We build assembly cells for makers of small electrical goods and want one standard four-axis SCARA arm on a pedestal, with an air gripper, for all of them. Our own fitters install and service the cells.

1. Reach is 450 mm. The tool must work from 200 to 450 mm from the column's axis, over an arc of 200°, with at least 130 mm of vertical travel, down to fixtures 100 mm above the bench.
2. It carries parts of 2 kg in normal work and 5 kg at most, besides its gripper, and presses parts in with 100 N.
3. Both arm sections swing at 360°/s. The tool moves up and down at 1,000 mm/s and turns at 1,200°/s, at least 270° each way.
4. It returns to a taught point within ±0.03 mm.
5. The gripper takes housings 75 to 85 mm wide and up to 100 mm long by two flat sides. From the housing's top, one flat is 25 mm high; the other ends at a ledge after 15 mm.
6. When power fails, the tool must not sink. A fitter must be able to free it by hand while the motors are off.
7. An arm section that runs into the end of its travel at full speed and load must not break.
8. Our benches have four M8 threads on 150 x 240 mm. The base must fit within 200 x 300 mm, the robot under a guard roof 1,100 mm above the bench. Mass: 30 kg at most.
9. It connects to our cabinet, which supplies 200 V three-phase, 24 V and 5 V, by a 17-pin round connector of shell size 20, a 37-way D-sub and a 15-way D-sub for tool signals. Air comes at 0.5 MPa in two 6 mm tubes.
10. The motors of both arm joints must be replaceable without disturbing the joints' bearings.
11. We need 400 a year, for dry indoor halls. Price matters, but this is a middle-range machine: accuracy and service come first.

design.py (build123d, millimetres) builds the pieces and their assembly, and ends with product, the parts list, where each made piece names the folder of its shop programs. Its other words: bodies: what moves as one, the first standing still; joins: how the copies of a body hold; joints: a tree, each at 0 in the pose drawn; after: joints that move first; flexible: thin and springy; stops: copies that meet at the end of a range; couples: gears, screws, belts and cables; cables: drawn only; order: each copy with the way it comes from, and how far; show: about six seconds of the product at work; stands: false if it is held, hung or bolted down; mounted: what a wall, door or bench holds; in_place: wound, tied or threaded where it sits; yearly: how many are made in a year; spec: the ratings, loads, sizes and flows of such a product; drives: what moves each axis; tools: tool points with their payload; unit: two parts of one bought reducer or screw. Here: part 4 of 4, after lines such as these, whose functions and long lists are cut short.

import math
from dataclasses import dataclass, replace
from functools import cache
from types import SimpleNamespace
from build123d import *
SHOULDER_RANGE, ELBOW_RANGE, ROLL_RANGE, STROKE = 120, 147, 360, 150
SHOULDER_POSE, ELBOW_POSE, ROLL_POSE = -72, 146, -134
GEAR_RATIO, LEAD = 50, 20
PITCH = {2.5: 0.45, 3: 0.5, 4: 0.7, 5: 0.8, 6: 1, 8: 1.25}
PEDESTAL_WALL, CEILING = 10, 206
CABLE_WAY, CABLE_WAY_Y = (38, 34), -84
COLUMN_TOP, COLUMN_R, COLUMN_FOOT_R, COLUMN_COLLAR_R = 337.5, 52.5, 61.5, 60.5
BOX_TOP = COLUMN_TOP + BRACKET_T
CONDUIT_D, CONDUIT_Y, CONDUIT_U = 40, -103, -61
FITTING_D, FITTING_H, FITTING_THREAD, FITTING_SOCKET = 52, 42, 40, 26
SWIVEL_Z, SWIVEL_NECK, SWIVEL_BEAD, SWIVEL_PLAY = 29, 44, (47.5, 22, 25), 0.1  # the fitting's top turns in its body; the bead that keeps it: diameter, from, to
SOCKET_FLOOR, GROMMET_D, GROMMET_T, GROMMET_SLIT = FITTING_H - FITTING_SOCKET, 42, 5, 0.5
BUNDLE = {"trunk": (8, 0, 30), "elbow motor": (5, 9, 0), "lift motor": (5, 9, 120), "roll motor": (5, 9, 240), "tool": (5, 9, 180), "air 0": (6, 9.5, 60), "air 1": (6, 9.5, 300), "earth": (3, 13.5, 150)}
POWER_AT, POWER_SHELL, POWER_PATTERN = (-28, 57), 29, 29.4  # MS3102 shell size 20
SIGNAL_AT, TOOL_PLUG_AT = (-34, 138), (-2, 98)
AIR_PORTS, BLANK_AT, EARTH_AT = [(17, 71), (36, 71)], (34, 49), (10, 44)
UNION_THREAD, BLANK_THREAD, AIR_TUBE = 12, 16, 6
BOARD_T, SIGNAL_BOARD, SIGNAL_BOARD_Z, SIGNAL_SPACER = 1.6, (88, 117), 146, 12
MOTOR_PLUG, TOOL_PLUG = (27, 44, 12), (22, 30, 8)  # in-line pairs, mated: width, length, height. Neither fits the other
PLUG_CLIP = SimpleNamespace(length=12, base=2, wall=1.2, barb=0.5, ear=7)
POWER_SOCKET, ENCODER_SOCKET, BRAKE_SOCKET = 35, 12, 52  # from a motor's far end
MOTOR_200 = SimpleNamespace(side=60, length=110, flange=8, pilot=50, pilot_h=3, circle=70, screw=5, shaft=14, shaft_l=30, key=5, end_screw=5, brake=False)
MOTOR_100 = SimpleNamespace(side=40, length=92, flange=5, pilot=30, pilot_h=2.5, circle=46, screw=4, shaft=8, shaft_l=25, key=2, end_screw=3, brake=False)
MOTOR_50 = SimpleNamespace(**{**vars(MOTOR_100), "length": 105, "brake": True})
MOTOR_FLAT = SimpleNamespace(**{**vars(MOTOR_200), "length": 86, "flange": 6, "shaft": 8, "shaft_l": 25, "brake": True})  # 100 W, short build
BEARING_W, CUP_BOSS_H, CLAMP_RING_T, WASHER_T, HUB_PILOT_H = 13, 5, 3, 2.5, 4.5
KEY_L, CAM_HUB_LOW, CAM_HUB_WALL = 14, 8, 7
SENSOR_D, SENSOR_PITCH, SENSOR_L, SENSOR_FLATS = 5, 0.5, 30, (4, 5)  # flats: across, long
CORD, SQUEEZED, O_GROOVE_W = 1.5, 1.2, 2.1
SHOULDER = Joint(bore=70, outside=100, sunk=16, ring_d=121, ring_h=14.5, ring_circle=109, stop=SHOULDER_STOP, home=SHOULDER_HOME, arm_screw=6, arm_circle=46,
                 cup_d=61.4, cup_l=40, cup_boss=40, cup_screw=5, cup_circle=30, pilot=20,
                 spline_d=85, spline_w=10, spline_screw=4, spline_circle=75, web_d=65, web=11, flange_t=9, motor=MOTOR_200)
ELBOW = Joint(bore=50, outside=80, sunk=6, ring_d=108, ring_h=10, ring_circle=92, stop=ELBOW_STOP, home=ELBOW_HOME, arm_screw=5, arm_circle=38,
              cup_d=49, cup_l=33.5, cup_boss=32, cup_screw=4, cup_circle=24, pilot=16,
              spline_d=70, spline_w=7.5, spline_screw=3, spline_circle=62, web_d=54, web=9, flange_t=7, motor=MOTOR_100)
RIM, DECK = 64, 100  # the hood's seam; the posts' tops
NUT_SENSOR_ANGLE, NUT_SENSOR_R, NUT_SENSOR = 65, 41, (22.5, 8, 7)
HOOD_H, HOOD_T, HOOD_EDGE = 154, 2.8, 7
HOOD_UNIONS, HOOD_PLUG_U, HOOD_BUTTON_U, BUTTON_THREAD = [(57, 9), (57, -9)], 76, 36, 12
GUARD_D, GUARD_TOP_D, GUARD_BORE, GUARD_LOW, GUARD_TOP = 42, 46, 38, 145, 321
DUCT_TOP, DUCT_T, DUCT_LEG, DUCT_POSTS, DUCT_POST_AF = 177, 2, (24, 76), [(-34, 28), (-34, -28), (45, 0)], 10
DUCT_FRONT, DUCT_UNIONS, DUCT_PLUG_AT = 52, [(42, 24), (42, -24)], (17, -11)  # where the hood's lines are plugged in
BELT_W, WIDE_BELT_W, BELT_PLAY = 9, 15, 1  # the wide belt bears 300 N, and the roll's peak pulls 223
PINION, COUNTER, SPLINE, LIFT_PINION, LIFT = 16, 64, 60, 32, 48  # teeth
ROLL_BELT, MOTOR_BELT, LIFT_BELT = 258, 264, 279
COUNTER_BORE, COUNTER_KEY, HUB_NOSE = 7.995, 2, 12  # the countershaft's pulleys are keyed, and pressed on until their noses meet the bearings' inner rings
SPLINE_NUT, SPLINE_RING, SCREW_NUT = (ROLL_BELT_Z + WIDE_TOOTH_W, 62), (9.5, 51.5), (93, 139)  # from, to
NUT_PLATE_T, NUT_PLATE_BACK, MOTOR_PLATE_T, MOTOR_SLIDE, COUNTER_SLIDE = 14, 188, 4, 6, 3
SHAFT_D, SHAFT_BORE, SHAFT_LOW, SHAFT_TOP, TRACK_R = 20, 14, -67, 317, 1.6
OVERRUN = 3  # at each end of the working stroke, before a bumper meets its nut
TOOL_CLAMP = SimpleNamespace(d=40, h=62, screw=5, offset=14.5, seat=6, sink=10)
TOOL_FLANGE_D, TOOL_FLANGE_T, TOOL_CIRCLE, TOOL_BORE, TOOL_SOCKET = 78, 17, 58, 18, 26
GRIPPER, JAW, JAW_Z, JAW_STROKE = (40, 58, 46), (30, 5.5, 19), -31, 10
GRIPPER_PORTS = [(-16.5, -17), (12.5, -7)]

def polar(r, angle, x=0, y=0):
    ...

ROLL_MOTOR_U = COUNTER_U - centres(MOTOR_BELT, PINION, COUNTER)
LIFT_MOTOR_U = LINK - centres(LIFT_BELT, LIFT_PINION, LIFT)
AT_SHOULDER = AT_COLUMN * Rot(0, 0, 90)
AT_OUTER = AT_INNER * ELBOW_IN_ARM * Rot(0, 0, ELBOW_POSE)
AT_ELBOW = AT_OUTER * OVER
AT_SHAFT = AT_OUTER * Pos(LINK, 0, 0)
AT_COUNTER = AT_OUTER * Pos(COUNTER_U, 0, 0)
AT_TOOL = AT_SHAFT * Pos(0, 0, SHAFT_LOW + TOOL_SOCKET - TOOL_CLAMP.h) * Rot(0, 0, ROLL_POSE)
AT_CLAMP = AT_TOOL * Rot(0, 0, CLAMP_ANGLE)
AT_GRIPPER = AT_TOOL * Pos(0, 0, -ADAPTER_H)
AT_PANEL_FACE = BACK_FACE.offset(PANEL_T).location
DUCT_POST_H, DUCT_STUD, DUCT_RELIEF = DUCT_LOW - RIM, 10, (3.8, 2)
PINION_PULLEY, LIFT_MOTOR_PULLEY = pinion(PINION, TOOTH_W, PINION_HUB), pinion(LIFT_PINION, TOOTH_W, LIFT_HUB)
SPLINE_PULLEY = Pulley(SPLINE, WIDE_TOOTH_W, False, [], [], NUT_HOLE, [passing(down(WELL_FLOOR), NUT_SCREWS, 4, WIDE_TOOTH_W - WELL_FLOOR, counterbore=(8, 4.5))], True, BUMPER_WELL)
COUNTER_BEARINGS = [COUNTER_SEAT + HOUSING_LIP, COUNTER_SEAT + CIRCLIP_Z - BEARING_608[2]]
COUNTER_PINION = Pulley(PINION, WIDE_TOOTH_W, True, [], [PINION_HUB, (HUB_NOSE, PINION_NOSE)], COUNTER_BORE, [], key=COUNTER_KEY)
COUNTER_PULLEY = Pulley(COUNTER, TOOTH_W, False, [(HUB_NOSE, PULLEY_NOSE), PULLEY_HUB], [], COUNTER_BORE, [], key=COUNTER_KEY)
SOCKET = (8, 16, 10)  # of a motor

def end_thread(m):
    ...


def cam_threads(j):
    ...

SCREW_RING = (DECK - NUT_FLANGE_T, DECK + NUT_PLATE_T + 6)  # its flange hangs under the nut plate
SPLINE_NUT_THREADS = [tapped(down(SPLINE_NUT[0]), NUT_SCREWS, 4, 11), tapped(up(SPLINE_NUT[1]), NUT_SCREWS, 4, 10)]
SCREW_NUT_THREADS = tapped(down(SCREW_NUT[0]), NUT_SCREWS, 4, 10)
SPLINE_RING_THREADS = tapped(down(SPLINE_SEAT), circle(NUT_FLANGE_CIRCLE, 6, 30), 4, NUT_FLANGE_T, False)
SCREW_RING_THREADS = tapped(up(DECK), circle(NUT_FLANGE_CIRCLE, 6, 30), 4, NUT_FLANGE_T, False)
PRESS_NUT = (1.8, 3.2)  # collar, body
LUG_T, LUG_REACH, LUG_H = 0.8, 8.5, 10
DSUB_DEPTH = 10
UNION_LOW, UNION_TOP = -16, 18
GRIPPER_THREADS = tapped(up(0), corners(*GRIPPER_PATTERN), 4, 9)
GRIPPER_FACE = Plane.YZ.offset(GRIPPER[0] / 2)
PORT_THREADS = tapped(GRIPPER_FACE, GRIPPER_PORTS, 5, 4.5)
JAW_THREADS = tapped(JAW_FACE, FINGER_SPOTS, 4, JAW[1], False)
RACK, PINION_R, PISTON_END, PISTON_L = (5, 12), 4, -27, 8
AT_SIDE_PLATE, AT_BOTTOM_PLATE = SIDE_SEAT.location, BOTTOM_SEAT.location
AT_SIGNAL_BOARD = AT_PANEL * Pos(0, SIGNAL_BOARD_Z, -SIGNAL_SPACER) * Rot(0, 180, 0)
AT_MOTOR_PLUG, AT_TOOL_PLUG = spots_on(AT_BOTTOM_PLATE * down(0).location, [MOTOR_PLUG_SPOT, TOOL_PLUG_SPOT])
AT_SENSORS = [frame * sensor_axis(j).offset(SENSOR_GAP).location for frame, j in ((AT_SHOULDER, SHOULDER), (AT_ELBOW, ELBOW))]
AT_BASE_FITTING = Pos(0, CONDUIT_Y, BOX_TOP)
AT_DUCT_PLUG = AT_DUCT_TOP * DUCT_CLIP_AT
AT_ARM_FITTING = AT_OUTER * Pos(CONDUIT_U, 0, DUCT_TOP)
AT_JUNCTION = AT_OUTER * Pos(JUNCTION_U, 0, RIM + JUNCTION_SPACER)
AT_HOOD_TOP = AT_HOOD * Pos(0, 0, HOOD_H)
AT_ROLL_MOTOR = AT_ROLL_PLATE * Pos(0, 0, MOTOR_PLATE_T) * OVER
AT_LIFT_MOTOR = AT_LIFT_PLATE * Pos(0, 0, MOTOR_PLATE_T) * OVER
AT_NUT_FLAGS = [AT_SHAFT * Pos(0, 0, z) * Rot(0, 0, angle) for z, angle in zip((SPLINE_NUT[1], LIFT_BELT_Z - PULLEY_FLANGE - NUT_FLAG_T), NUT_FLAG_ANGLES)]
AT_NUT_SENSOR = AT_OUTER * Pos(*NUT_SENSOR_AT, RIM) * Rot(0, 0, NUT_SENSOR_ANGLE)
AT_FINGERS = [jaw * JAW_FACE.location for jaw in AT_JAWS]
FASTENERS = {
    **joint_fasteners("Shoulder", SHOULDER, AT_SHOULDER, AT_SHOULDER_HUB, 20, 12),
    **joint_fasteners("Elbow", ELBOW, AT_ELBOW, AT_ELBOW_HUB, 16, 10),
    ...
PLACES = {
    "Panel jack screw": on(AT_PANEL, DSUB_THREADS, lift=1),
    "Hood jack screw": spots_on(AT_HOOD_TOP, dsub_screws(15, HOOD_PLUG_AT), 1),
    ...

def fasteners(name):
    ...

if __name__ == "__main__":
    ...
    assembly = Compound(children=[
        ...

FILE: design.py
        *fasteners("Window screw"),  # Window screw
        *fasteners("Power connector screw"),  # Power connector screw
        *fasteners("Spacer screw"),  # Spacer screw
        *fasteners("Signal board screw"),  # Signal board screw
        *fasteners("Earth screw"),  # Earth screw
        *fasteners("Earth nut"),  # Earth nut
        *fasteners("Pedestal earth screw"),  # Pedestal earth screw
        *fasteners("Arm earth screw"),  # Arm earth screw
        *fasteners("Bracket screw"),  # Bracket screw
        *fasteners("Box back screw"),  # Box back screw
        *fasteners("Box side screw"),  # Box side screw
        *fasteners("Shoulder cap screw"),  # Shoulder cap screw
        *fasteners("Elbow cap screw"),  # Elbow cap screw
        *fasteners("Spline ring screw"),  # Spline ring screw
        *fasteners("Spline pulley screw"),  # Spline pulley screw
        *fasteners("Roll flag screw"),  # Roll flag screw
        *fasteners("Countershaft screw"),  # Countershaft screw
        *fasteners("Roll pinion set screw"),  # Roll pinion set screw
        *fasteners("Lift pulley set screw"),  # Lift pulley set screw
        *fasteners("Roll motor screw"),  # Roll motor screw
        *fasteners("Roll plate screw"),  # Roll plate screw
        *fasteners("Nut sensor screw"),  # Nut sensor screw
        *fasteners("Screw ring screw"),  # Screw ring screw
        *fasteners("Screw pulley screw"),  # Screw pulley screw
        *fasteners("Lift flag screw"),  # Lift flag screw
        *fasteners("Nut plate screw"),  # Nut plate screw
        *fasteners("Nut plate dowel"),  # Nut plate dowel
        *fasteners("Lift motor screw"),  # Lift motor screw
        *fasteners("Lift plate screw"),  # Lift plate screw
        *fasteners("Tension screw"),  # Tension screw
        *fasteners("Tension nut"),  # Tension nut
        *fasteners("Lower collar screw"),  # Lower collar screw
        *fasteners("Upper collar screw"),  # Upper collar screw
        *fasteners("Underside screw"),  # Underside screw
        *fasteners("Junction board screw"),  # Junction board screw
        *fasteners("Duct plate screw"),  # Duct plate screw
        *fasteners("Duct plug screw"),  # Duct plug screw
        *fasteners("Hood screw"),  # Hood screw
        *fasteners("Hood connector nut"),  # Hood connector nut
        *fasteners("Tool clamp screw"),  # Tool clamp screw
        *fasteners("Tool flange screw"),  # Tool flange screw
        *fasteners("Tool dowel"),  # Tool dowel
        *fasteners("Gripper screw"),  # Gripper screw
        *fasteners("Long finger screw"),  # Long finger screw
        *fasteners("Short finger screw"),  # Short finger screw
    ])


# ================================================================ the product
UP, DOWN, BACK = (0, 0, 1), (0, 0, -1), (0, -1, 0)
ARM_WHITE, BASE_GREY, HOOD_GREY = "#dddcd6 paint", "#b7b2a8 paint", "#b8b8b4 plastic"


def each(*names):
    """Copies by name; a name without a number means all of its copies."""
    def count(name):
        return len(FASTENERS[name][1]) if name in FASTENERS else len(PLACES.get(name, [0]))

    return [copy for name in names for copy in ([name] if name[-1].isdigit() else [f"{name}-{k + 1}" for k in range(count(name))])]


def of(joint, *names):
    return [f"{joint} {name}" for name in names]


def point(frame, x=0, y=0, z=0):
    return (frame * Pos(x, y, z)).position


def way(frame, x=0, y=0, z=1):
    return (point(frame, x, y, z) - frame.position).normalized()


def made(name, material, finish, folder=None, **more):
    return {name: {"folder": folder or name.lower().replace(" ", "_"), "material": material, "finish": finish, **more}}


def bought(name, what, material, finish, grams, *threads):
    return {name: {"bought": what, "material": material, "finish": finish, "grams": grams, **({"threads": list(threads)} if threads else {})}}


def thread(d, pitch, z0, z1, male=True):
    return {"male": male, "d": d, "pitch": pitch, "from": [0, 0, z0], "to": [0, 0, z1]}


def motor_pieces(name, m, watts, grams, keyed, brake=""):
    extra = "oil seal and " if keyed else f"spring-applied brake 24 V {brake} and "
    what = f"AC servo motor 200 V {watts} W, 3000 rpm rated, 5000 at most, with {extra}2048-line incremental encoder ({name.lower()})"
    return {**bought(f"{name} motor", what, "aluminium", "black paint", round(0.75 * grams)),
            **bought(f"{name} motor shaft", what, "steel", "steel", round(0.25 * grams), *end_thread(m).threads() * keyed)}


def pulley(name, p, grams, material="aluminium"):
    what = f"timing pulley 3GT, {p.teeth} teeth, for a {p.width - BELT_PLAY} mm belt, one flange, bore {p.bore}" + f", keyway {p.key}" * bool(p.key)
    return bought(name, what, material, material, grams, *(t for holes in p.holes if holes.pitch for t in holes.threads()))


def parallel_key(name, width):
    return bought(name, f"parallel key DIN 6885 A {width} x {width} x {KEY_L}", "steel", "steel", round(0.0072 * width**2 * KEY_L, 1))


def joint_pieces(name, j, size, watts, motor_g, gear_g, bearing_g):
    gear = f"strain wave reducer component set, size {size}, {GEAR_RATIO}:1"
    bearing = f"sealed crossed roller bearing {j.bore} x {j.outside} x {BEARING_W}"
    return {**motor_pieces(name, j.motor, watts, motor_g, True),
            **parallel_key(f"{name} key", j.motor.key),
            **bought(f"{name} circular spline", gear, "ductile iron", "steel", round(0.36 * gear_g)),
            **bought(f"{name} flexspline", gear, "steel", "steel", round(0.2 * gear_g)),
            **bought(f"{name} wave generator", gear, "steel", "steel", round(0.44 * gear_g), *cam_threads(j).threads()),
            **bought(f"{name} bearing outer", bearing, "steel", "steel", round(0.54 * bearing_g)),
            **bought(f"{name} bearing inner", bearing, "steel", "steel", round(0.46 * bearing_g)),
            f"{name} motor seal": {"bought": f"ORING {j.motor.pilot}x{CORD}", "material": "rubber NBR"},
            f"{name} web seal": {"bought": f"ORING {j.web_d - 3}x{CORD}", "material": "rubber NBR"},
            **made(f"{name} ring", "stainless steel 303", "stainless steel"),
            **made(f"{name} hub", "steel C45", "blackened steel"),
            **made(f"{name} clamp ring", "steel C45", "blackened steel"),
            **made(f"{name} motor flange", "aluminium 6061-T6", "aluminium"),
            **made(f"{name} end washer", "steel C45", "blackened steel"),
            **made(f"{name} stop sleeve", "steel C45", "blackened steel"),
            **made(f"{name} stop pad", "TPU", "#b8862c plastic"),
            **made(f"{name} pad keeper", "mild steel S235", "zinc steel"),
            **made(f"{name} flag", "mild steel S235", "zinc steel")}


def put(names, direction=None, travel=60):
    names = [names] if isinstance(names, str) else names
    return {"put": [copy for name in names for copy in ([name] if name[0] == "@" else each(name))], **({"from": direction, "travel": travel} if direction else {})}


def drive(*names):
    """Screws, nuts and fittings, each along its own axis."""
    steps = []
    for name in names:
        ways = {}
        for copy, place in zip(each(name), FASTENERS[name][1] if name in FASTENERS else PLACES[name]):
            ways.setdefault(tuple(round(v, 4) + 0.0 for v in way(place)), []).append(copy)
        steps += [{"put": copies, "from": direction, "travel": 45} for direction, copies in ways.items()]
    return steps


def with_aside(names, z, steps):
    """The steps, while a nut is run along the shaft to make room for the driver."""
    return [{**step, "aside": {copy: (0, 0, z) for copy in each(*names)}} for step in steps]


def group(name, *steps):
    return {"group": name, "steps": list(steps)}


def joint_groups(name, frame):
    """The motor with its wave generator, and the output with its cup, each built aside."""
    out, back = way(frame), way(frame, z=-1)
    return [group(f"{name} input", put(of(name, "motor", "motor shaft")), put(of(name, "motor seal"), out), put(of(name, "motor flange"), out), *drive(f"{name} motor screw"),
                  put(of(name, "web seal"), out), put(of(name, "key"), way(frame, 1, 0, 0), 8), put(of(name, "wave generator"), out), put(of(name, "end washer"), out),
                  *drive(f"{name} cam screw", f"{name} end screw")),
            group(f"{name} output", put(of(name, "hub")), put(of(name, "bearing outer", "bearing inner"), out), *drive(f"{name} dowel"), put(of(name, "flag"), back), *drive(f"{name} flag screw"),
                  put(of(name, "flexspline"), back), put(of(name, "clamp ring"), back), *drive(f"{name} cup screw"))]


def joint_steps(name, frame, k):
    out, back = way(frame), way(frame, z=-1)
    return [put(of(name, "circular spline"), out, 70), *drive(f"{name} spline screw"), put(f"@{name} output", out, 70), put(of(name, "ring"), out), *drive(f"{name} ring screw"),
            put(f"Joint home sensor-{k + 1}", way(AT_SENSORS[k]), 35), *drive(f"{name} sensor nut"),
            put(of(name, "stop sleeve"), out), *drive(f"{name} stop bolt"), put(f"@{name} input", back, 110), *drive(f"{name} flange screw")]


HOUSING_PARTS = ("motor", "motor flange", "motor screw", "flange screw", "motor seal", "web seal", "circular spline", "spline screw", "bearing outer", "ring", "ring screw", "stop bolt", "stop sleeve", "sensor nut")
OUTPUT_PARTS = ("hub", "bearing inner", "flexspline", "clamp ring", "cup screw", "arm screw", "dowel", "flag", "flag screw", "pad keeper", "keeper screw", "stop pad", "cap screw")
ROTOR_PARTS = ("motor shaft", "key", "wave generator", "end washer", "cam screw", "end screw")


# ---------------------------------------------------------------- cables
def run(body, frame, *points):
    """Points of a cable on one body: (x, y, z), or (x, y, z, direction) where it meets a plug or a bore."""
    return [(body, point(frame, *p[:3]), way(frame, *p[3]) if len(p) > 3 else None) for p in points]


def cable(d, finish, *runs):
    stops = [stop for stretch in runs for stop in stretch]
    through = []
    for k, (body, here, direction) in enumerate(stops):
        direction = direction or ((here - stops[k - 1][1]).normalized() + (stops[k + 1][1] - here).normalized()).normalized()
        through.append([body, here, direction])
    return {"d": d, "finish": finish, "through": through}


WORLD, PX, NX, PY, NY = Location(), (1, 0, 0), (-1, 0, 0), (0, 1, 0), (0, -1, 0)
CONDUIT_END = SOCKET_FLOOR + GROMMET_T + 0.5
ARCH = [*run("base swivel", AT_BASE_FITTING, (0, 0, CONDUIT_END, UP)), *run("base", AT_BASE_FITTING, (0, 0, FITTING_H + 4, UP)), *run("base", WORLD, (-58, -104, 640, (-0.17, 0.03, 1))),
        *run("inner arm", WORLD, (90, -12, 880, (0.89, 0.45, 0))), *run("outer arm", AT_ARM_FITTING, (0, 0, FITTING_H + 4, DOWN)), *run("arm swivel", AT_ARM_FITTING, (0, 0, CONDUIT_END, DOWN))]
ACROSS = way(AT_OUTER, *NY)  # square to the outer arm


def in_conduit(name):
    """From the pedestal's cable way to the underside of the duct plate."""
    along, across = polar(*BUNDLE[name][1:])
    line = [*run("base", WORLD, (0, CABLE_WAY_Y + 3, CEILING, UP), (0, CONDUIT_Y, BOX_TOP - 14, UP)), *ARCH[1:-1], *run("outer arm", AT_ARM_FITTING, (0, 0, -14, DOWN))]
    return [(body, here - ACROSS * across + ACROSS.cross(direction).normalized() * along, direction) for body, here, direction in line]


def socket(m, which):
    """The distance of a motor's socket from its face."""
    return m.length - which


def past_elbow_motor(side, z, wide=26):
    return [(-31, side * 16, z + 3), (0, side * wide, z, PX)]


SIGNAL_HEADERS = {"ribbon": (24, -4), "trunk": (0, 2), "encoder": (-26, 8), "sensor": (-26, 26)}
JUNCTION_HEADERS = {"trunk": (11, 0), "lift encoder": (2.5, 13), "elbow sensor": (2.5, 0), "roll encoder": (2.5, -13), "lift sensor": (-6, 13), "elbow encoder": (-6, 0),
                    "button": (-6, -13), "roll sensor": (-14, 9), "lift brake": (-14, 0), "roll brake": (-14, -9)}


def signal_header(name):
    return run("base", AT_SIGNAL_BOARD, (*SIGNAL_HEADERS[name], BOARD_T, UP))


def junction_header(name, direction=UP):
    return run("outer arm", AT_JUNCTION, (*JUNCTION_HEADERS[name], BOARD_T, direction))


def arm_run(*points):
    return run("outer arm", AT_OUTER, *points)


def power_pin(angle):
    return run("base", AT_PANEL_FACE * Pos(*POWER_AT), (*polar(8, angle), -12, DOWN))


def base_run(*points):
    return run("base", WORLD, *points)


def bight(x, low, high, front):
    """A service loop that lies forward in the pedestal, from below up."""
    r = (high - low) / 2
    return base_run((x, front - r, low, PY), (x, front, low + r, UP), (x, front - r, high, NY))


def hanging_loop(x0, x1, y, z):
    """A service loop that hangs behind the signal board."""
    return base_run((x0, y, z, DOWN), ((x0 + x1) / 2, y, z - abs(x1 - x0) / 2, (x1 - x0, 0, 0)), (x1, y, z, UP))


def plug_end(body, frame, plug, end, direction, lane=0):
    return run(body, frame, (lane, end * plug[1] / 2, PLUG_CLIP.base + plug[2] / 2, direction))


def harness_leads(name, finish, start, frame, plug, lane=0):
    """From a connector of the panel in a service loop to a plug on the bottom plate; and the first points of the line that goes on from that plug."""
    x, z = frame.position.X + lane, frame.position.Z + PLUG_CLIP.base + plug[2] / 2
    tail = cable(5, finish, start, base_run((x, -42, 100, PY), (x, -20, 78, DOWN), (x, -45, 56, NY), (x, -68, (56 + z) / 2, DOWN)), plug_end("base", frame, plug, -1, PY, lane))
    return tail, [*plug_end("base", frame, plug, 1, PY, lane), *base_run((x, 36, 55, UP), (x, -20, 122, (0, -1, 0.25)), (0.7 * x, -58, 160, UP)), *in_conduit(name)]


def motor_line(name, pin, lane, *end):
    tail, onward = harness_leads(name, "black rubber", power_pin(pin), AT_MOTOR_PLUG, MOTOR_PLUG, lane)
    return [tail, cable(5, "black rubber", onward, arm_run(*end))]


def tool_line():
    """From the panel round the duct plate's front edge to the plug that lies on it, and on in a service loop to the hood."""
    tail, onward = harness_leads("tool", "blue rubber", run("base", AT_PANEL_FACE, (*TOOL_PLUG_AT, -DSUB_DEPTH, DOWN)), AT_TOOL_PLUG, TOOL_PLUG)
    v = DUCT_PLUG_AT[1]
    return [tail, cable(5, "blue rubber", onward, arm_run((-31, -16, 144), (-4, -26, 143, PX), (42, v - 1, 144, PX), (62, v, 163, UP), (42, v, 183, NX)), plug_end("outer arm", AT_DUCT_PLUG, TOOL_PLUG, -1, PY)),
            cable(5, "blue rubber", plug_end("outer arm", AT_DUCT_PLUG, TOOL_PLUG, 1, PY),
                  arm_run((-20, 10, 184, PY), (1, 31, 187, PX), (22, 7, 194, NY), (-2, -19, 195, NX), (-24, 2, 194, PY), (-2, 23, 195, PX), (30, 11, 191), (56, 0, 188, PX),
                          (HOOD_PLUG_U, 0, RIM + HOOD_H - DSUB_DEPTH, UP)))]


def lug_end(body, k, direction):
    return run(body, PLACES["Earth lug"][k], (LUG_REACH, 0, LUG_H, direction))


def nut_sensor_lead(name, k):
    start, low = NUT_SENSOR[2] * (k + 0.5), RIM - 1 + 3 * k
    return cable(2.5, "grey rubber", junction_header(name), arm_run((-62, 12 + 3 * k, 92 + 3 * k), *past_elbow_motor(1, 80 + 3 * k), (100, 26, 73 + 3 * k, PX), (132, 27, low, PX), (205, 28, low + 3, PX)),
                 run("outer arm", AT_NUT_SENSOR, (-6, NUT_SENSOR[1] / 2, start, NY)))


def air_line(port, side):
    """From a port of the panel to its union in the duct plate, and on to the hood, with a service loop at each end."""
    low, high, x = DUCT_UNIONS[port], HOOD_UNIONS[port], AIR_PORTS[port][0]
    return [cable(AIR_TUBE, "red plastic", run("base", AT_PANEL_FACE, (*AIR_PORTS[port], UNION_LOW, DOWN)), bight(x - 2 * side, 62, 112, 16), base_run((0.6 * x, -69, 150, (0, -0.3, 1))), in_conduit(f"air {port}"),
                  arm_run((-30, side * 19, 134, (1, side * 0.4, -0.15)), (8, side * 26, 131, PX), (*low, DUCT_TOP + UNION_LOW, UP))),
            cable(AIR_TUBE, "red plastic", arm_run((*low, DUCT_TOP + UNION_TOP, UP), (61, side * 26, 212, PX), (92, side * 32, 210, PX), (111, side * 19.5, 196, (0, -side, -1.15)),
                                                   (92, side * 7, 182, NX), (77, side * 7, 182, NX), (*high, RIM + HOOD_H + UNION_LOW, UP)))]


def air_loop(k, loop, bow):
    """From a union on the hood down the shaft's bore and through the clamp's notch to the gripper."""
    lane = (0.5 - k) * (AIR_TUBE + 0.2)
    return cable(AIR_TUBE, "#d8404c plastic", run("outer arm", AT_HOOD_TOP, (*HOOD_UNIONS[k], UNION_TOP, UP)), arm_run(*loop),
                 run("shaft", AT_CLAMP * Pos(0, -lane, -SHAFT_LOW + TOOL_CLAMP.h - TOOL_SOCKET), (0, 0, GUARD_TOP + 8, DOWN)),
                 run("shaft", AT_CLAMP, (0, -lane, 43, DOWN), (18.5, -lane, 24.5, PX)), run("shaft", AT_TOOL, *bow), run("shaft", AT_GRIPPER * GRIPPER_FACE.location, (*GRIPPER_PORTS[k], 7, DOWN)))


ELBOW_SOCKET_U = -MOTOR_100.side / 2 - SOCKET[0]
ROLL_SOCKET_V, LIFT_SOCKET_V = -(MOTOR_50.side + SOCKET[0]) / 2, (MOTOR_FLAT.side + SOCKET[0]) / 2
ROLL_SOCKET_U, LIFT_SOCKET_U = ROLL_MOTOR_U - SOCKET[1] / 2, LIFT_MOTOR_U - SOCKET[1] / 2

ROLL_FACE, LIFT_FACE, SHOULDER_FACE = RIM + MOTOR_PLATE_T, DECK + MOTOR_PLATE_T, COLUMN_TOP + SHOULDER.motor_face
SHOULDER_SOCKET_Y = -MOTOR_200.side / 2 - SOCKET[0]
BALL_SCREW_UNIT = (f"ball screw spline, hollow, {SHAFT_D} x {LEAD}: matched set of shaft, rotary screw nut and rotary spline nut in flanged angular contact bearings, "
                   f"with a 3GT pulley of {LIFT} teeth between the nuts")
TOOL_PLUG_UNIT = "keyed and latched in-line crimp connector pair, 16 ways, 2.5 mm pitch, 50 V 3 A"
TOOTHED_WASHER = "serrated lock washer DIN 6798 A, M{}".format
GRIPPER_UNIT = "parallel gripper: double-acting air cylinder with rack set, 0.5 MPa, 20 mm stroke, 60 N a finger"
FITTING_UNIT = "straight swivel fitting for corrugated conduit 40, M40x1.5"
NUT_FOR_SHEET = "press nut M4 with knurled collar, for 2 mm sheet"
UNION = "bulkhead push-in union for 6 mm tube, M12x1"
CLEAR_OF_BASE = {"elbow": -60}  # folded right in, the gripper stands over the pedestal


def hinge(name, body, moves, frame, z, **more):
    return {"name": name, "type": "hinge", "on": body, "moves": moves, "at": point(frame, z=z), "axis": UP, **more}


product = {
    "name": "SCARA assembly robot, 450 mm reach",
    "yearly": 400,
    "pieces": {
        **made("Pedestal", "aluminium A356", BASE_GREY),
        **made("Bottom plate", "steel DC01", "zinc steel"),
        **made("Side plate", "steel DC01", BASE_GREY),
        **made("Column", "aluminium A356", ARM_WHITE),
        **made("Conduit bracket", "steel DC01", BASE_GREY),
        **made("Box cover", "steel DC01", BASE_GREY),
        **made("Connector panel", "steel DC01", BASE_GREY),
        **made("Window", "acrylic", "clear"),
        **made("Signal board", "FR4", "green plastic"),
        **bought("Conduit fitting", FITTING_UNIT, "PA6", "black plastic", 28, thread(FITTING_THREAD, 1.5, 0, -12)),
        **bought("Conduit swivel", FITTING_UNIT, "PA6", "black plastic", 12),
        **bought("Conduit nut", "lock nut M40x1.5", "PA6", "black plastic", 6, thread(FITTING_THREAD, 1.5, 0, 6, False)),
        **made("Grommet", "rubber NBR", "black rubber"),
        **bought("Bracket nut", NUT_FOR_SHEET, "steel", "zinc steel", 0.9, thread(4, PITCH[4], -PRESS_NUT[0], PRESS_NUT[1], False)),
        **bought("Duct leg nut", NUT_FOR_SHEET, "steel", "zinc steel", 0.9, thread(4, PITCH[4], -PRESS_NUT[0], PRESS_NUT[1], False)),
        **bought("Earth lug", "angled crimp ring terminal M4, 1.5 mm2", "copper", "nickel", 1),
        **bought("Earth washer", TOOTHED_WASHER(4), "spring steel", "zinc steel", 0.2),
        **bought("Panel washer", TOOTHED_WASHER(4), "spring steel", "zinc steel", 0.2),
        **bought("Side plate washer", TOOTHED_WASHER(4), "spring steel", "zinc steel", 0.2),
        **bought("Box washer", TOOTHED_WASHER(4), "spring steel", "zinc steel", 0.2),
        **bought("Bracket washer", TOOTHED_WASHER(5), "spring steel", "zinc steel", 0.3),
        **bought("Harness plug", "keyed and latched in-line crimp connector pair, 12 ways, 4.2 mm pitch, 600 V 9 A", "PA6", "white plastic", 14),
        **bought("Tool plug", TOOL_PLUG_UNIT, "PA6", "black plastic", 6),
        **bought("Harness plug clip", f"screw-down clip for a connector {MOTOR_PLUG[0]} x {MOTOR_PLUG[2]}", "PA6", "white plastic", 1.6),
        **bought("Tool plug clip", f"screw-down clip for a connector {TOOL_PLUG[0]} x {TOOL_PLUG[2]}", "PA6", "white plastic", 1.3),
        **bought("Power connector", "round receptacle MS3102 size 20, 17 pins, 500 V 13 A", "aluminium", "#3a3f36 paint", 45),
        **bought("Signal connector", "D-sub socket, 37 ways, on a ribbon cable with a 40-way plug", "steel", "#4a4844 plastic", 22),
        **bought("Tool connector", "D-sub socket, 15 ways, crimp contacts", "steel", "#4a4438 plastic", 9),
        **bought("Panel jack screw", "D-sub jack screw M3x7", "brass", "nickel", 1, thread(3, 0.5, 0, -7)),
        **bought("Hood jack screw", "D-sub jack screw M3x7", "brass", "nickel", 1, thread(3, 0.5, 0, -7)),
        **bought("Red air port", UNION, "brass", "red plastic", 18, thread(UNION_THREAD, 1, 0, UNION_LOW)),
        **bought("White air port", UNION, "brass", "white plastic", 18, thread(UNION_THREAD, 1, 0, UNION_LOW)),
        **bought("Hood union", UNION, "brass", "nickel", 18, thread(UNION_THREAD, 1, 0, UNION_LOW)),
        **bought("Duct union", UNION, "brass", "nickel", 18, thread(UNION_THREAD, 1, 0, UNION_LOW)),
        **bought("Duct plug", TOOL_PLUG_UNIT, "PA6", "black plastic", 6),
        **bought("Duct lock nut", "lock nut M12x1, 14 across flats", "brass", "nickel", 2, thread(UNION_THREAD, 1, 0, 4, False)),
        **bought("Panel union nut", "lock nut M12x1, 14 across flats", "brass", "nickel", 2, thread(UNION_THREAD, 1, 0, 4, False)),
        **bought("Hood lock nut", "lock nut M12x1, 14 across flats", "brass", "nickel", 2, thread(UNION_THREAD, 1, 0, 4, False)),
        **bought("Blanking plug", "blanking plug M16x1.5", "PA6", "black plastic", 5, thread(BLANK_THREAD, 1.5, 0, -8)),
        **bought("Blanking plug nut", "lock nut M16x1.5", "PA6", "black plastic", 1, thread(BLANK_THREAD, 1.5, 0, 4, False)),
        **bought("Board spacer", "hexagon spacer M3x12, tapped through", "brass", "brass", 2, thread(3, 0.5, 0, SIGNAL_SPACER, False)),
        **joint_pieces("Shoulder", SHOULDER, 25, 200, 1300, 420, 350),
        **joint_pieces("Elbow", ELBOW, 20, 100, 560, 280, 270),
        **bought("Joint home sensor", "flush inductive proximity sensor M5x0.5 with spanner flats, 24 V, 1.5 mm", "stainless steel 304", "stainless steel", 4,
                 thread(SENSOR_D, SENSOR_PITCH, 0, SENSOR_L)),
        **made("Inner arm", "aluminium A356", ARM_WHITE),
        **made("Arm cap", "aluminium 5052-H32", ARM_WHITE),
        **made("Outer arm", "aluminium A356", ARM_WHITE),
        **made("Underside cover", "ABS", "#cfcfca plastic"),
        **made("Roll motor plate", "steel DC01", "zinc steel"),
        **motor_pieces("Roll", MOTOR_50, 50, 600, False, "6 W 0.16 N m"),
        **pulley("Pinion pulley", PINION_PULLEY, 6),
        **pulley("Counter pinion", COUNTER_PINION, 22, "steel"),
        "Countershaft washer": {"bought": "ISO7089 M4"},
        **made("Countershaft housing", "aluminium 6061-T6", "aluminium"),
        **made("Countershaft", "steel C45", "blackened steel"),
        **parallel_key("Countershaft key", COUNTER_KEY),
        "Countershaft bearing outer": {"bought": "BEARING 608"},
        "Countershaft bearing inner": {"bought": "BEARING 608"},
        **made("Bearing spacer", "steel C45", "blackened steel"),
        "Circlip": {"bought": "circlip DIN 472, 22 x 1", "material": "spring steel", "finish": "blackened steel", "grams": 1, "flexible": True},
        **pulley("Counter pulley", COUNTER_PULLEY, 90),
        **bought("Roll motor belt", f"toothed belt {MOTOR_BELT}-3GT-{BELT_W}", "rubber CR", "black rubber", 6),
        **bought("Roll belt", f"toothed belt {ROLL_BELT}-3GT-{WIDE_BELT_W}", "rubber CR", "black rubber", 10),
        **bought("Lift belt", f"toothed belt {LIFT_BELT}-3GT-{BELT_W}", "rubber CR", "black rubber", 7),
        **pulley("Spline pulley", SPLINE_PULLEY, 74),
        **bought("Spline nut", BALL_SCREW_UNIT, "steel", "steel", 470, *(t for holes in SPLINE_NUT_THREADS for t in holes.threads())),
        **bought("Spline nut bearing", BALL_SCREW_UNIT, "steel", "steel", 330, *SPLINE_RING_THREADS.threads()),
        **made("Nut flag", "steel DC01", "zinc steel"),
        **bought("Nut home sensor", "flat inductive proximity sensor, 24 V, 2.5 mm", "PBT-GF30", "black plastic", 3),
        **made("Nut plate", "aluminium 6061-T6", "aluminium"),
        **bought("Screw nut", BALL_SCREW_UNIT, "steel", "steel", 380, *SCREW_NUT_THREADS.threads()),
        **bought("Screw nut bearing", BALL_SCREW_UNIT, "steel", "steel", 240, *SCREW_RING_THREADS.threads()),
        **bought("Shaft", BALL_SCREW_UNIT, "steel", "steel", 450),
        **bought("Screw pulley", BALL_SCREW_UNIT, "aluminium", "aluminium", 38),
        **made("Lift motor plate", "steel DC01", "zinc steel"),
        **motor_pieces("Lift", MOTOR_FLAT, 100, 900, False, "6.6 W 0.5 N m"),
        **pulley("Lift motor pulley", LIFT_MOTOR_PULLEY, 23),
        **made("Lower collar", "stainless steel 303", "stainless steel"),
        **made("Upper collar", "stainless steel 303", "stainless steel"),
        **made("Bumper", "rubber NBR", "black rubber"),
        **bought("Thrust washer", "steel-backed PTFE thrust washer 20 x 32 x 1.5", "steel", "steel", 6),
        "Shaft circlip": {"bought": "circlip DIN 471, 20 x 1.2", "material": "spring steel", "finish": "blackened steel", "grams": 1.5, "flexible": True},
        **bought("Junction spacer", "plain spacer 6 x 3.2 x 5", "PA6", "white plastic", 0.2),
        **made("Junction board", "FR4", "green plastic"),
        **made("Duct post", "free-cutting steel 11SMnPb30", "zinc steel", threads=[thread(5, PITCH[5], -DUCT_RELIEF[1], -DUCT_STUD)]),
        **made("Duct plate", "steel DC01", "zinc steel"),
        **made("Hood", "ABS", HOOD_GREY),
        **made("Guard", "acrylic", "clear"),
        **made("Guard rim", "acrylic", "clear"),
        **bought("Brake release button", "push button M12x1, 24 V 1 A, momentary", "PA6", "black plastic", 6, thread(BUTTON_THREAD, 1, 0, -20)),
        **made("Tool clamp", "aluminium 6061-T6", "aluminium"),
        **made("Gripper adapter", "aluminium 6061-T6", "aluminium"),
        **bought("Gripper body", GRIPPER_UNIT, "aluminium", "#cdb27a paint", 235, *GRIPPER_THREADS.threads(), *PORT_THREADS.threads()),
        **bought("Gripper base", GRIPPER_UNIT, "aluminium", "aluminium", 25),
        **bought("Gripper jaw", GRIPPER_UNIT, "steel", "blackened steel", 50, *JAW_THREADS.threads()),
        **bought("Gripper pinion", GRIPPER_UNIT, "steel", "steel", 4),
        **bought("Hose nipple", "hose nipple M5 for 6 mm tube", "brass", "brass", 2, thread(5, PITCH[5], 0, -3.5)),
        **made("Long finger", "aluminium 6061-T6", "aluminium"),
        **made("Short finger", "aluminium 6061-T6", "aluminium"),
        **made("Long pad", "rubber NBR", "black rubber"),
        **made("Short pad", "rubber NBR", "black rubber"),
        # every screw in a joint, pulley or drive goes in with thread locker, and the joints' home sensors with thread sealant
        **{name: {"bought": size, "finish": "blackened steel" if size.startswith(("ISO4762", "ISO4026")) else "steel" if size.startswith("ISO2338") else "zinc steel"} for name, (size, _) in FASTENERS.items()},
    },
    "bodies": {
        "base": each("Pedestal"),
        "shoulder rotor": each(*of("Shoulder", *ROTOR_PARTS)),
        "inner arm": each("Inner arm", "Arm cap-1", "Arm cap-2", *of("Shoulder", *OUTPUT_PARTS), *of("Elbow", *OUTPUT_PARTS)),
        "elbow rotor": each(*of("Elbow", *ROTOR_PARTS)),
        "outer arm": each("Outer arm", *of("Elbow", *HOUSING_PARTS), "Joint home sensor-2", "Underside cover", "Underside screw",
                          "Roll motor plate", "Roll motor", "Roll motor screw", "Roll plate screw", "Countershaft housing", "Countershaft screw", "Countershaft washer", "Circlip", "Bearing spacer",
                          "Countershaft bearing outer-1", "Countershaft bearing outer-2", "Roll motor belt", "Roll belt", "Spline nut bearing", "Spline ring screw",
                          "Nut home sensor-1", "Nut home sensor-2", "Nut sensor screw", "Nut plate", "Nut plate screw", "Nut plate dowel", "Screw nut bearing", "Screw ring screw",
                          "Lift motor plate", "Lift motor", "Lift motor screw", "Lift plate screw", "Tension screw", "Lift belt",
                          "Junction spacer", "Junction board", "Junction board screw", "Duct post", "Duct plate", "Duct plate screw", "Conduit fitting-2", "Conduit nut-2",
                          "Grommet-2", "Duct leg nut", "Duct union", "Duct plug", "Tool plug clip-2", "Duct plug screw", "Duct lock nut", "Earth washer-5", "Earth lug-5", "Arm earth screw", "Tension nut",
                          "Hood", "Hood screw", "Guard", "Guard rim", "Hood union", "Hood lock nut", "Brake release button", "Tool connector-2", "Hood jack screw", "Hood connector nut"),
        "roll rotor": each("Roll motor shaft", "Pinion pulley-1", "Roll pinion set screw"),
        "countershaft": each("Countershaft", "Countershaft bearing inner-1", "Countershaft bearing inner-2", "Counter pinion", "Counter pulley", "Countershaft key"),
        "spline nut": each("Spline nut", "Spline pulley", "Spline pulley screw", "Nut flag-1", "Roll flag screw"),
        "lift rotor": each("Lift motor shaft", "Lift motor pulley", "Lift pulley set screw"),
        "screw nut": each("Screw nut", "Screw pulley", "Screw pulley screw", "Nut flag-2", "Lift flag screw"),
        "shaft": each("Shaft", "Lower collar", "Lower collar screw", "Upper collar", "Upper collar screw", "Bumper-1", "Bumper-2", "Thrust washer", "Shaft circlip", "Tool clamp", "Tool clamp screw",
                      "Tool flange screw", "Tool dowel", "Gripper adapter", "Gripper screw", "Gripper body", "Gripper base", "Hose nipple"),
        "long jaw": each("Gripper jaw-1", "Long finger", "Long finger screw", "Long pad-1"),
        "gripper pinion": each("Gripper pinion"),
        "short jaw": each("Gripper jaw-2", "Short finger", "Short finger screw", "Short pad-1"),
        "base swivel": each("Conduit swivel-1"),
        "arm swivel": each("Conduit swivel-2"),
    },
    "joins": [
        # the dowels are m6 in H7 holes, both drawn at their nominal size
        ["Shoulder dowel-1", "Shoulder hub-1", "press"], ["Elbow dowel-1", "Elbow hub-1", "press"], ["Tool dowel-1", "Gripper adapter-1", "press"], ["Column dowel-1", "Pedestal-1", "press"],
        *[[dowel, "Outer arm-1", "press"] for dowel in each("Nut plate dowel")],
        *[[f"Grommet-{k}", f"Conduit fitting-{k}", "press"] for k in (1, 2)],
        *[[nut, sheet, "press"] for name, sheet in (("Bracket nut", "Conduit bracket-1"), ("Duct leg nut", "Duct plate-1")) for nut in each(name)],
        *[[name, "Countershaft-1", "press"] for name in each("Countershaft bearing inner-1", "Countershaft bearing inner-2", "Counter pinion", "Counter pulley")],
        ["Harness plug-1", "Harness plug clip-1", "snap"], ["Tool plug-1", "Tool plug clip-1", "snap"], ["Duct plug-1", "Tool plug clip-2", "snap"],
        ["Circlip-1", "Countershaft housing-1", "snap"], *[[clip, "Shaft-1", "snap"] for clip in each("Shaft circlip")],
        *[[name, "Shaft-1", "clamp"] for name in each("Lower collar", "Upper collar", "Tool clamp")],
        ["Bumper-1", "Lower collar-1", "glue"], ["Bumper-2", "Upper collar-1", "glue"], ["Thrust washer-1", "Bumper-2", "glue"],
        *[[pad, "Inner arm-1", "glue"] for pad in each("Shoulder stop pad", "Elbow stop pad")],  # by their roots; the groove's end takes the blow
        ["Long pad-1", "Long finger-1", "glue"], ["Short pad-1", "Short finger-1", "glue"],
        ["Guard-1", "Hood-1", "glue"], ["Guard rim-1", "Guard-1", "glue"],  # acrylic cement
    ],
    # Shoulder and elbow meet their stop pads 1.5 and 1 degrees past their ranges. Within them the controller keeps the tool off the base, and the lift within its stroke.
    "joints": [
        hinge("shoulder", "base", "inner arm", AT_SHOULDER, SHOULDER.hub_face - BEARING_W / 2, range=[-SHOULDER_RANGE - SHOULDER_POSE, SHOULDER_RANGE - SHOULDER_POSE]),
        hinge("elbow", "inner arm", "outer arm", AT_ELBOW, ELBOW.hub_face - BEARING_W / 2, range=[-ELBOW_RANGE - ELBOW_POSE, ELBOW_RANGE - ELBOW_POSE]),
        hinge("roll", "outer arm", "spline nut", AT_SHAFT, sum(SPLINE_RING) / 2, range=[-ROLL_RANGE - ROLL_POSE, ROLL_RANGE - ROLL_POSE], after=CLEAR_OF_BASE),
        {"name": "lift", "type": "slide", "on": "spline nut", "moves": "shaft", "at": point(AT_SHAFT, z=sum(SPLINE_NUT) / 2), "axis": UP, "range": [-STROKE - OVERRUN, OVERRUN], "after": CLEAR_OF_BASE},
        {"name": "grip", "type": "slide", "on": "shaft", "moves": "long jaw", "at": point(AT_GRIPPER, z=JAW_Z), "axis": way(AT_GRIPPER, *PY), "range": [0, JAW_STROKE]},
        {"name": "second jaw", "type": "slide", "on": "shaft", "moves": "short jaw", "at": point(AT_GRIPPER, z=JAW_Z), "axis": way(AT_GRIPPER, *NY), "range": [0, JAW_STROKE]},
        hinge("gripper pinion", "shaft", "gripper pinion", AT_GRIPPER, JAW_Z),
        hinge("shoulder rotor", "base", "shoulder rotor", AT_SHOULDER, SHOULDER.motor_face),
        hinge("elbow rotor", "outer arm", "elbow rotor", AT_ELBOW, ELBOW.motor_face),
        hinge("countershaft", "outer arm", "countershaft", AT_COUNTER, COUNTER_BEARINGS[1]),
        hinge("roll rotor", "outer arm", "roll rotor", AT_ROLL_MOTOR, 0),
        hinge("screw nut", "outer arm", "screw nut", AT_SHAFT, sum(SCREW_RING) / 2),
        hinge("lift rotor", "outer arm", "lift rotor", AT_LIFT_MOTOR, 0),
        hinge("base swivel", "base", "base swivel", AT_BASE_FITTING, SWIVEL_Z),
        hinge("arm swivel", "outer arm", "arm swivel", AT_ARM_FITTING, SWIVEL_Z),
    ],
    "stops": [
        *[{"joint": name.lower(), "at": side * (j.stop.swing + j.stop.margin) - pose, "between": [f"{name} stop pad-{k}", f"{name} stop sleeve-1"]}
          for name, j, pose in (("Shoulder", SHOULDER, SHOULDER_POSE), ("Elbow", ELBOW, ELBOW_POSE)) for side, k in ((1, 1), (-1, 2))],
        {"joint": "lift", "at": OVERRUN, "between": ["Bumper-1", "Spline pulley-1"]}, {"joint": "lift", "at": -STROKE - OVERRUN, "between": ["Thrust washer-1", "Screw nut-1"]},
        *[{"joint": joint, "at": at, "between": [jaw, "Gripper body-1"]} for joint, jaw in (("grip", "Gripper jaw-1"), ("second jaw", "Gripper jaw-2")) for at in (0, JAW_STROKE)],
    ],
    "couples": [
        {"follows": "shoulder rotor", "drive": "shoulder", "ratio": -GEAR_RATIO, "between": ["Shoulder wave generator-1", "Shoulder flexspline-1"], "unit": True},
        {"follows": "elbow rotor", "drive": "elbow", "ratio": GEAR_RATIO, "between": ["Elbow wave generator-1", "Elbow flexspline-1"], "unit": True},
        {"follows": "countershaft", "drive": "roll", "between": ["Counter pinion-1", "Spline pulley-1"], "belt": "Roll belt-1"},
        {"follows": "roll rotor", "drive": "countershaft", "between": ["Pinion pulley-1", "Counter pulley-1"], "belt": "Roll motor belt-1"},
        # to hold the height, the screw nut also turns with the roll
        {"follows": "screw nut", "drive": "lift", "ratio": -360 / LEAD, "between": ["Screw nut-1", "Shaft-1"], "unit": True},
        {"follows": "lift rotor", "drive": "screw nut", "between": ["Lift motor pulley-1", "Screw pulley-1"], "belt": "Lift belt-1"},
        {"follows": "gripper pinion", "drive": "grip", "ratio": math.degrees(1 / PINION_R), "between": ["Gripper pinion-1", "Gripper jaw-1"], "unit": True},
        {"follows": "second jaw", "drive": "gripper pinion", "ratio": math.radians(PINION_R), "between": ["Gripper jaw-2", "Gripper pinion-1"], "unit": True},
    ],
    # 0.64, 0.32, 0.32 and 0.16 N m at 3000 rpm, three times that at the peak; the strain wave gears pass 80%, screw and belts 90%.
    # The lift motor runs at 4500 rpm for 1000 mm/s. Full load turns each nut with 0.22 N m: half the lift's rated torque, and under a third of what its brake holds.
    # The shaft can screw itself down through either nut, so both motors are braked. The roll's brake holds 2.4 N m at the shaft, eleven times what the load asks.
    # Homing: the lift creeps up to its bumper and backs off. Each joint's sensor tells on which side of the middle it stands, so the elbow then stretches out, away from
    # the base, the shoulder turns to straight ahead, and the roll takes the edge of its flag. The lift's flag turns with the roll, so the lift is homed last: it creeps up
    # to its bumper again and takes the edge of its flag 6 mm below.
    # The grip's force is that of each finger.
    "drives": [
        {"joint": "shoulder", "by": each("Shoulder motor", "Shoulder motor shaft"), "rated": 25, "peak": 76, "speed": 360},
        {"joint": "elbow", "by": each("Elbow motor", "Elbow motor shaft"), "rated": 12.7, "peak": 38, "speed": 360},
        {"joint": "lift", "by": each("Lift motor", "Lift motor shaft"), "rated": 135, "peak": 400, "speed": 1000, "brake": True, "with": "roll"},
        {"joint": "roll", "by": each("Roll motor", "Roll motor shaft"), "rated": 2.1, "peak": 6.4, "speed": 1200, "brake": True},
        {"joint": "grip", "by": ["Gripper body-1", "Gripper jaw-1"], "rated": 60, "peak": 70, "speed": 100},
    ],
    "tools": [{"on": "Tool clamp-1", "at": AT_TOOL.position, "payload_kg": 5}],
    # Supply, all fused in the controller's cabinet, whose stop circuit cuts the amplifiers, shorts the motors and drops the brakes' output:
    #   200 V three-phase by the power connector (13 A a pin): shoulder 2 A, 6 A peak; elbow and lift 0.9 A, 2.8 A peak; roll 0.6 A, 2 A peak. One cable each, with an earth core.
    #   Earth: from the power connector to a stud that is tapped into the panel; from there, each under a nut of its own, one lead to a screw in the pedestal and one through the
    #     conduit to a screw in the outer arm. Column and bottom plate lie on bare, machined faces of the pedestal; panel, side plate, bracket and box cover have toothed washers.
    #   5 V, 0.6 A by the signal connector: the shoulder's encoder from the signal board, the other three by the trunk and the junction board. It has a return of its own,
    #     and three cores each way in the trunk, which drop 0.11 V. The screens of trunk and encoder cables end on both boards' earthed fixing screws.
    #   24 V, 0.6 A by the signal connector and a fuse of 1 A: four home sensors (one input each), the brakes of lift and roll (one output, with its diode) and their release button.
    #   Tool lines: 15 cores, 1 A each, from the panel to the hood. Air: two tubes at 0.5 MPa from an outside valve.
    # The harness in the conduit is made on the bench and plugs in at both ends; its plugs pass the fittings one by one. The motors' plug and the tool lines' differ in size,
    # pitch and ways; both are mated at the side window and then pressed into their clips. Every lead of the panel has a service loop, so that it comes out by 100 while wired.
    # The conduit turns in both fittings. Its lines lie loose in it and are rated for a twist of 360 degrees a metre; they are laid untwisted with the arm straight ahead,
    # With the shaft down, the loops under the hood let it rise 150, clear of the duct plate, where its lines are unplugged.
    "cables": [
        cable(CONDUIT_D, "black plastic", ARCH),  # corrugated conduit, drawn smooth
        cable(5, "black rubber", power_pin(162), bight(-48, 56, 108, 16), base_run((-42, -46, 146, (0.2, -0.3, 1)), (-18, -53, 179, PX), (0, SHOULDER_SOCKET_Y, SHOULDER_FACE - socket(MOTOR_200, POWER_SOCKET), PY))),
        *motor_line("elbow motor", 18, 9, (ELBOW_SOCKET_U, 0, socket(MOTOR_100, POWER_SOCKET) - ELBOW.motor_face, PX)),
        *motor_line("lift motor", 234, -9, *past_elbow_motor(1, 118), (62, 28, 124), (105, LIFT_SOCKET_V, 150), (LIFT_SOCKET_U, LIFT_SOCKET_V, LIFT_FACE + socket(MOTOR_FLAT, POWER_SOCKET), PX)),
        *motor_line("roll motor", 90, 0, *past_elbow_motor(-1, 110), (38, -26, 112, PX), (ROLL_SOCKET_U, ROLL_SOCKET_V, ROLL_FACE + socket(MOTOR_50, POWER_SOCKET), PX)),
        cable(3, "green rubber", power_pin(306), run("base", WORLD, (-11, -88, 47, (1, 0, -0.25))), lug_end("base", 0, DOWN)),
        cable(3, "green rubber", lug_end("base", 1, UP), bight(-8, 38, 66, 0), base_run((-11, -84, 92, UP)), in_conduit("earth"), arm_run(*past_elbow_motor(1, 94, 29), (26, 33, 92, (1, 0, -0.3))),
              lug_end("outer arm", 4, DOWN)),
        cable(3, "green rubber", lug_end("base", 2, UP), bight(6, 38, 64, 0), base_run((10, -78, 80, (0.2, -1, 1)), (14, -86, 130, UP), (8, -96, 226, UP), (17, -90, 239, (1, 0.7, 0))), lug_end("base", 3, DOWN)),
        cable(1, "grey rubber", run("base", AT_PANEL_FACE, (SIGNAL_AT[0] - 4, SIGNAL_AT[1], -DSUB_DEPTH, DOWN), (SIGNAL_AT[0] - 4, SIGNAL_AT[1], -28, DOWN)),
              run("base", AT_SIGNAL_BOARD, (31, -6, 20, NX), (*SIGNAL_HEADERS["ribbon"], BOARD_T, DOWN))),
        cable(8, "grey rubber", signal_header("trunk"), base_run((4, -42, 138, (0, 1, -0.3)), (3, -10, 104, DOWN), (-2, -42, 74, NY), (-7, -73, 106, UP)),
              in_conduit("trunk"), junction_header("trunk", DOWN)),
        cable(4, "grey rubber", signal_header("encoder"), hanging_loop(21, 52, -79, 122), base_run((36, -56, 150, (-1, 0.2, 0.3)), (14, -53, 156, NX), (0, SHOULDER_SOCKET_Y, SHOULDER_FACE - socket(MOTOR_200, ENCODER_SOCKET), PY))),
        cable(2.5, "grey rubber", signal_header("sensor"), base_run((29, -86, 160, DOWN)), hanging_loop(30, 50, -87, 126), base_run((15, -71, CEILING, UP), (12, -74, 280, UP), (4, -83, 305, UP)),
              run("base", AT_SENSORS[0], (0, 0, SENSOR_L, DOWN))),
        *tool_line(),
        cable(4, "grey rubber", junction_header("elbow encoder"), arm_run((-66, -8, 108), (ELBOW_SOCKET_U, -3, socket(MOTOR_100, ENCODER_SOCKET) - ELBOW.motor_face, PX))),
        cable(4, "grey rubber", junction_header("lift encoder"), arm_run(*past_elbow_motor(1, 106), (66, 33, 122), (104, 35, 170), (LIFT_SOCKET_U, LIFT_SOCKET_V, LIFT_FACE + socket(MOTOR_FLAT, ENCODER_SOCKET), PX))),
        cable(4, "grey rubber", junction_header("roll encoder"), arm_run(*past_elbow_motor(-1, 119), (38, -26, 121, PX), (ROLL_SOCKET_U, ROLL_SOCKET_V, ROLL_FACE + socket(MOTOR_50, ENCODER_SOCKET), PX))),
        cable(2.5, "grey rubber", junction_header("elbow sensor"), arm_run((-58, 8, 84, PX), (-47, 5, 70, DOWN), (-57, 0, 45, (-0.3, 0, -1))), run("outer arm", AT_SENSORS[1], (0, 0, SENSOR_L, DOWN))),
        nut_sensor_lead("roll sensor", 0),
        nut_sensor_lead("lift sensor", 1),
        cable(3, "yellow rubber", junction_header("lift brake"),
              arm_run((-62, -2, 96), *past_elbow_motor(1, 99), (62, 27, 108), (105, LIFT_SOCKET_V, 132), (LIFT_SOCKET_U, LIFT_SOCKET_V, LIFT_FACE + socket(MOTOR_FLAT, BRAKE_SOCKET), PX))),
        cable(3, "yellow rubber", junction_header("roll brake"), arm_run((-66, -14, 98), *past_elbow_motor(-1, 104), (38, -26, 105, PX), (ROLL_SOCKET_U, ROLL_SOCKET_V, ROLL_FACE + socket(MOTOR_50, BRAKE_SOCKET), PX))),
        cable(3, "yellow rubber", junction_header("button"), arm_run(*past_elbow_motor(-1, 99, 32), (58, -34, 135, UP), (58, -34, 178, UP), (35, -34, 201, NX), (-8, -22, 200), (-14, 2, 203, PY),
                                                                     (8, 14, 202, PX), (HOOD_BUTTON_U - BUTTON_THREAD / 2, 0, RIM + HOOD_H - 16, PX))),
        *air_line(0, 1),
        *air_line(1, -1),
        air_loop(0, [(56, 18, 340), (138, 16, 421, PX), (212, 8, 372)], [(25, 34, 21), (57, 28, 2), (72, 2, -26), (52, -15, -46)]),
        air_loop(1, [(43, -42, 360), (129, -32, 479, (1, 0.3, 0)), (222, -5, 392)], [(18, 38, 22), (42, 38, 3), (53, 26, -21)]),
    ],
    "order": [
        *joint_groups("Shoulder", AT_SHOULDER),
        group("column", put("Column"), *joint_steps("Shoulder", AT_SHOULDER, 0)),
        group("conduit bracket", put("Conduit bracket"), *drive("Bracket nut"), put(["Conduit fitting-1", "Conduit swivel-1"], UP), put("Conduit nut-1", DOWN), put("Grommet-1", UP)),
        group("panel", put("Connector panel"), put(["Window", "Power connector", "Signal connector", "Tool connector-1", "Red air port", "White air port", "Blanking plug"], BACK),
              put(["Blanking plug nut", "Board spacer"], PY), *drive("Window screw", "Power connector screw", "Panel jack screw", "Panel union nut", "Earth screw", "Spacer screw"),
              *[put(name, PY) for k in (1, 2, 3) for name in (f"Earth washer-{k}", f"Earth lug-{k}", f"Earth nut-{k}")], put("Signal board", PY), *drive("Signal board screw")),
        group("bottom plate", put("Bottom plate"), put(["Harness plug clip", "Tool plug clip-1"], UP), *drive("Harness plug screw")),
        group("base", put("Pedestal"), *drive("Column dowel"), put("@column", UP, 80), *drive("Column screw"), put("@bottom plate", DOWN), *drive("Bottom plate screw"),
              put("Earth washer-4", UP), put("Earth lug-4", UP), *drive("Pedestal earth screw"), put("@conduit bracket", UP), *drive("Bracket washer", "Bracket screw"),
              put("@panel", BACK), *drive("Panel washer", "Panel screw"), *[{**put(name), "path": [(0, 0, 60), (130, 0, 0)]} for name in ("Harness plug", "Tool plug")],
              put("Box cover", BACK, 90), *drive("Box washer", "Box back screw", "Box side screw"), put("Side plate", way(AT_SIDE_PLATE)), *drive("Side plate washer", "Side plate screw")),
        group("inner arm", put("Inner arm"), put("Shoulder stop pad", DOWN), put("Shoulder pad keeper", DOWN), put("Elbow stop pad", UP), put("Elbow pad keeper", UP),
              *drive("Shoulder keeper screw", "Elbow keeper screw")),
        *joint_groups("Elbow", AT_ELBOW),
        group("spindle", put("Countershaft"), put(["Countershaft bearing outer-1", "Countershaft bearing inner-1"], DOWN), put("Bearing spacer", UP),
              put(["Countershaft bearing outer-2", "Countershaft bearing inner-2"], UP)),
        group("countershaft", put("Countershaft housing"), put("@spindle", UP), put("Circlip", UP), *drive("Countershaft key"), put("Counter pulley", UP), put("Counter pinion", DOWN)),
        group("roll motor", put("Roll motor plate"), put(["Roll motor", "Roll motor shaft"], UP), *drive("Roll motor screw"), put("Pinion pulley-1", DOWN), *drive("Roll pinion set screw")),
        # the nuts never leave their shaft; the lift belt, slack, goes over a flange
        group("ball screw", put(["Shaft", "Screw nut", "Screw nut bearing", "Screw pulley", "Spline nut", "Spline nut bearing"]),
              put("Nut flag-1", way(AT_NUT_FLAGS[0], *NX)), *with_aside(["Screw nut", "Screw nut bearing", "Screw pulley"], STROKE, drive("Roll flag screw")),
              put("Nut flag-2", way(AT_NUT_FLAGS[1], *NX)),
              *with_aside(["Spline nut", "Spline nut bearing", "Nut flag-1", "Roll flag screw"], -60, drive("Screw pulley screw", "Lift flag screw")),
              {**put("Lift belt"), "in_place": "threaded"}),
        group("lift motor", put(["Lift motor", "Lift motor shaft"]), put("Lift motor pulley", DOWN), *drive("Lift pulley set screw"), put("Lift motor plate", DOWN),
              *drive("Lift motor screw", "Tension nut", "Tension screw")),
        group("duct plate", put("Duct plate"), *drive("Duct leg nut"), put(["Conduit fitting-2", "Conduit swivel-2"], UP), put("Conduit nut-2", DOWN, 90), put("Grommet-2", UP),
              put(["Duct union", "Tool plug clip-2"], UP), put("Duct lock nut", DOWN, 90), *drive("Duct plug screw"), put("Duct plug", UP)),
        group("outer arm", put("Outer arm"), *joint_steps("Elbow", AT_ELBOW, 1),
              put("@countershaft", UP, 130), put("Roll motor belt", UP, 80), put("@ball screw", UP, 180), *drive("Spline ring screw"),
              put("Roll belt", DOWN, 80), put("Spline pulley", DOWN, 80), *drive("Spline pulley screw", "Countershaft washer", "Countershaft screw"), put("@roll motor", UP, 80), *drive("Roll plate screw"),
              *[put(f"Nut home sensor-{k}", way(AT_NUT_SENSOR, *PX)) for k in (1, 2)], *drive("Nut sensor screw", "Nut plate dowel"),
              put("Nut plate", UP, 230), *drive("Nut plate screw", "Screw ring screw"),
              put("@lift motor", UP), *drive("Lift plate screw"), put("Thrust washer", UP), put("Bumper-2", UP), put("Upper collar", UP), put("Shaft circlip-2", UP),
              put("Bumper-1", DOWN), put("Lower collar", DOWN), put("Shaft circlip-1", DOWN), *drive("Upper collar screw", "Lower collar screw"),
              put("Underside cover", DOWN, 80), *drive("Underside screw"), put("Junction spacer", UP), put("Junction board", UP), put("Earth washer-5", UP), put("Earth lug-5", UP),
              *drive("Arm earth screw", "Junction board screw", "Duct post"),
              put("@duct plate", UP, 100), *drive("Duct plate screw")),
        group("hood", put("Hood"), put(["Hood union", "Brake release button", "Tool connector-2"], UP), *drive("Hood jack screw"), put(["Hood lock nut", "Hood connector nut"], DOWN, 160), put("Guard", UP), put("Guard rim", UP)),
        *[group(f"{name.lower()} finger", put(f"{name} finger"), put(f"{name} pad", way(place, z=-1))) for name, place in zip(("Long", "Short"), AT_FINGERS)],
        group("tool", put(["Gripper body", "Gripper base", "Gripper jaw-1", "Gripper jaw-2", "Gripper pinion"]), *drive("Hose nipple"), put("@long finger", way(AT_FINGERS[0])), put("@short finger", way(AT_FINGERS[1])),
              *drive("Long finger screw", "Short finger screw"), put("Gripper adapter", UP), *drive("Gripper screw", "Tool dowel"), put("Tool clamp", UP), *drive("Tool flange screw")),
        put("@base"), put("@inner arm", UP), *drive("Shoulder arm screw"), put("Arm cap-1", UP), *drive("Shoulder cap screw"),
        put("@outer arm", UP, 80), *drive("Elbow arm screw"), put("Arm cap-2", DOWN), *drive("Elbow cap screw"),

        put("@hood", UP, 270), *drive("Hood screw"), put("@tool", DOWN, TOOL_SOCKET + 2), *drive("Tool clamp screw"),
    ],
    "show": [
        {"move": {"shoulder": 35, "elbow": -85, "roll": 70, "grip": JAW_STROKE}, "seconds": 1.2},
        {"move": {"lift": -STROKE}, "seconds": 0.5},
        {"move": {"grip": 0}, "seconds": 0.3},
        {"move": {"lift": -20}, "seconds": 0.5},
        {"move": {"shoulder": 125, "elbow": -195, "roll": 270}, "seconds": 1.3},
        {"move": {"lift": -STROKE}, "seconds": 0.5},
        {"move": {"grip": JAW_STROKE}, "seconds": 0.3},
        {"move": {"lift": 0}, "seconds": 0.5},
        {"move": {"shoulder": 0, "elbow": 0, "roll": 0, "grip": 0}, "seconds": 1.4},
    ],
    "stands": False,
    "mounted": ["Pedestal-1"],
    "spec": {
        "grams": 26800,  # with the gripper
        "loads": [{"on": "Tool clamp-1", "newtons": 100, "way": UP, "at": AT_TOOL.position}],  # the force of pressing a part in
        # the air runs in the four red tubes among the cables, whose bore of 4 isn't drawn
        "flows": [{"of": "air", "bar": 5, "in": point(AT_PANEL_FACE, *AIR_PORTS[k], UNION_TOP - 1), "out": point(AT_GRIPPER * GRIPPER_FACE.location, *GRIPPER_PORTS[k], -3), "bore": 2.5} for k in (0, 1)],
    },
}
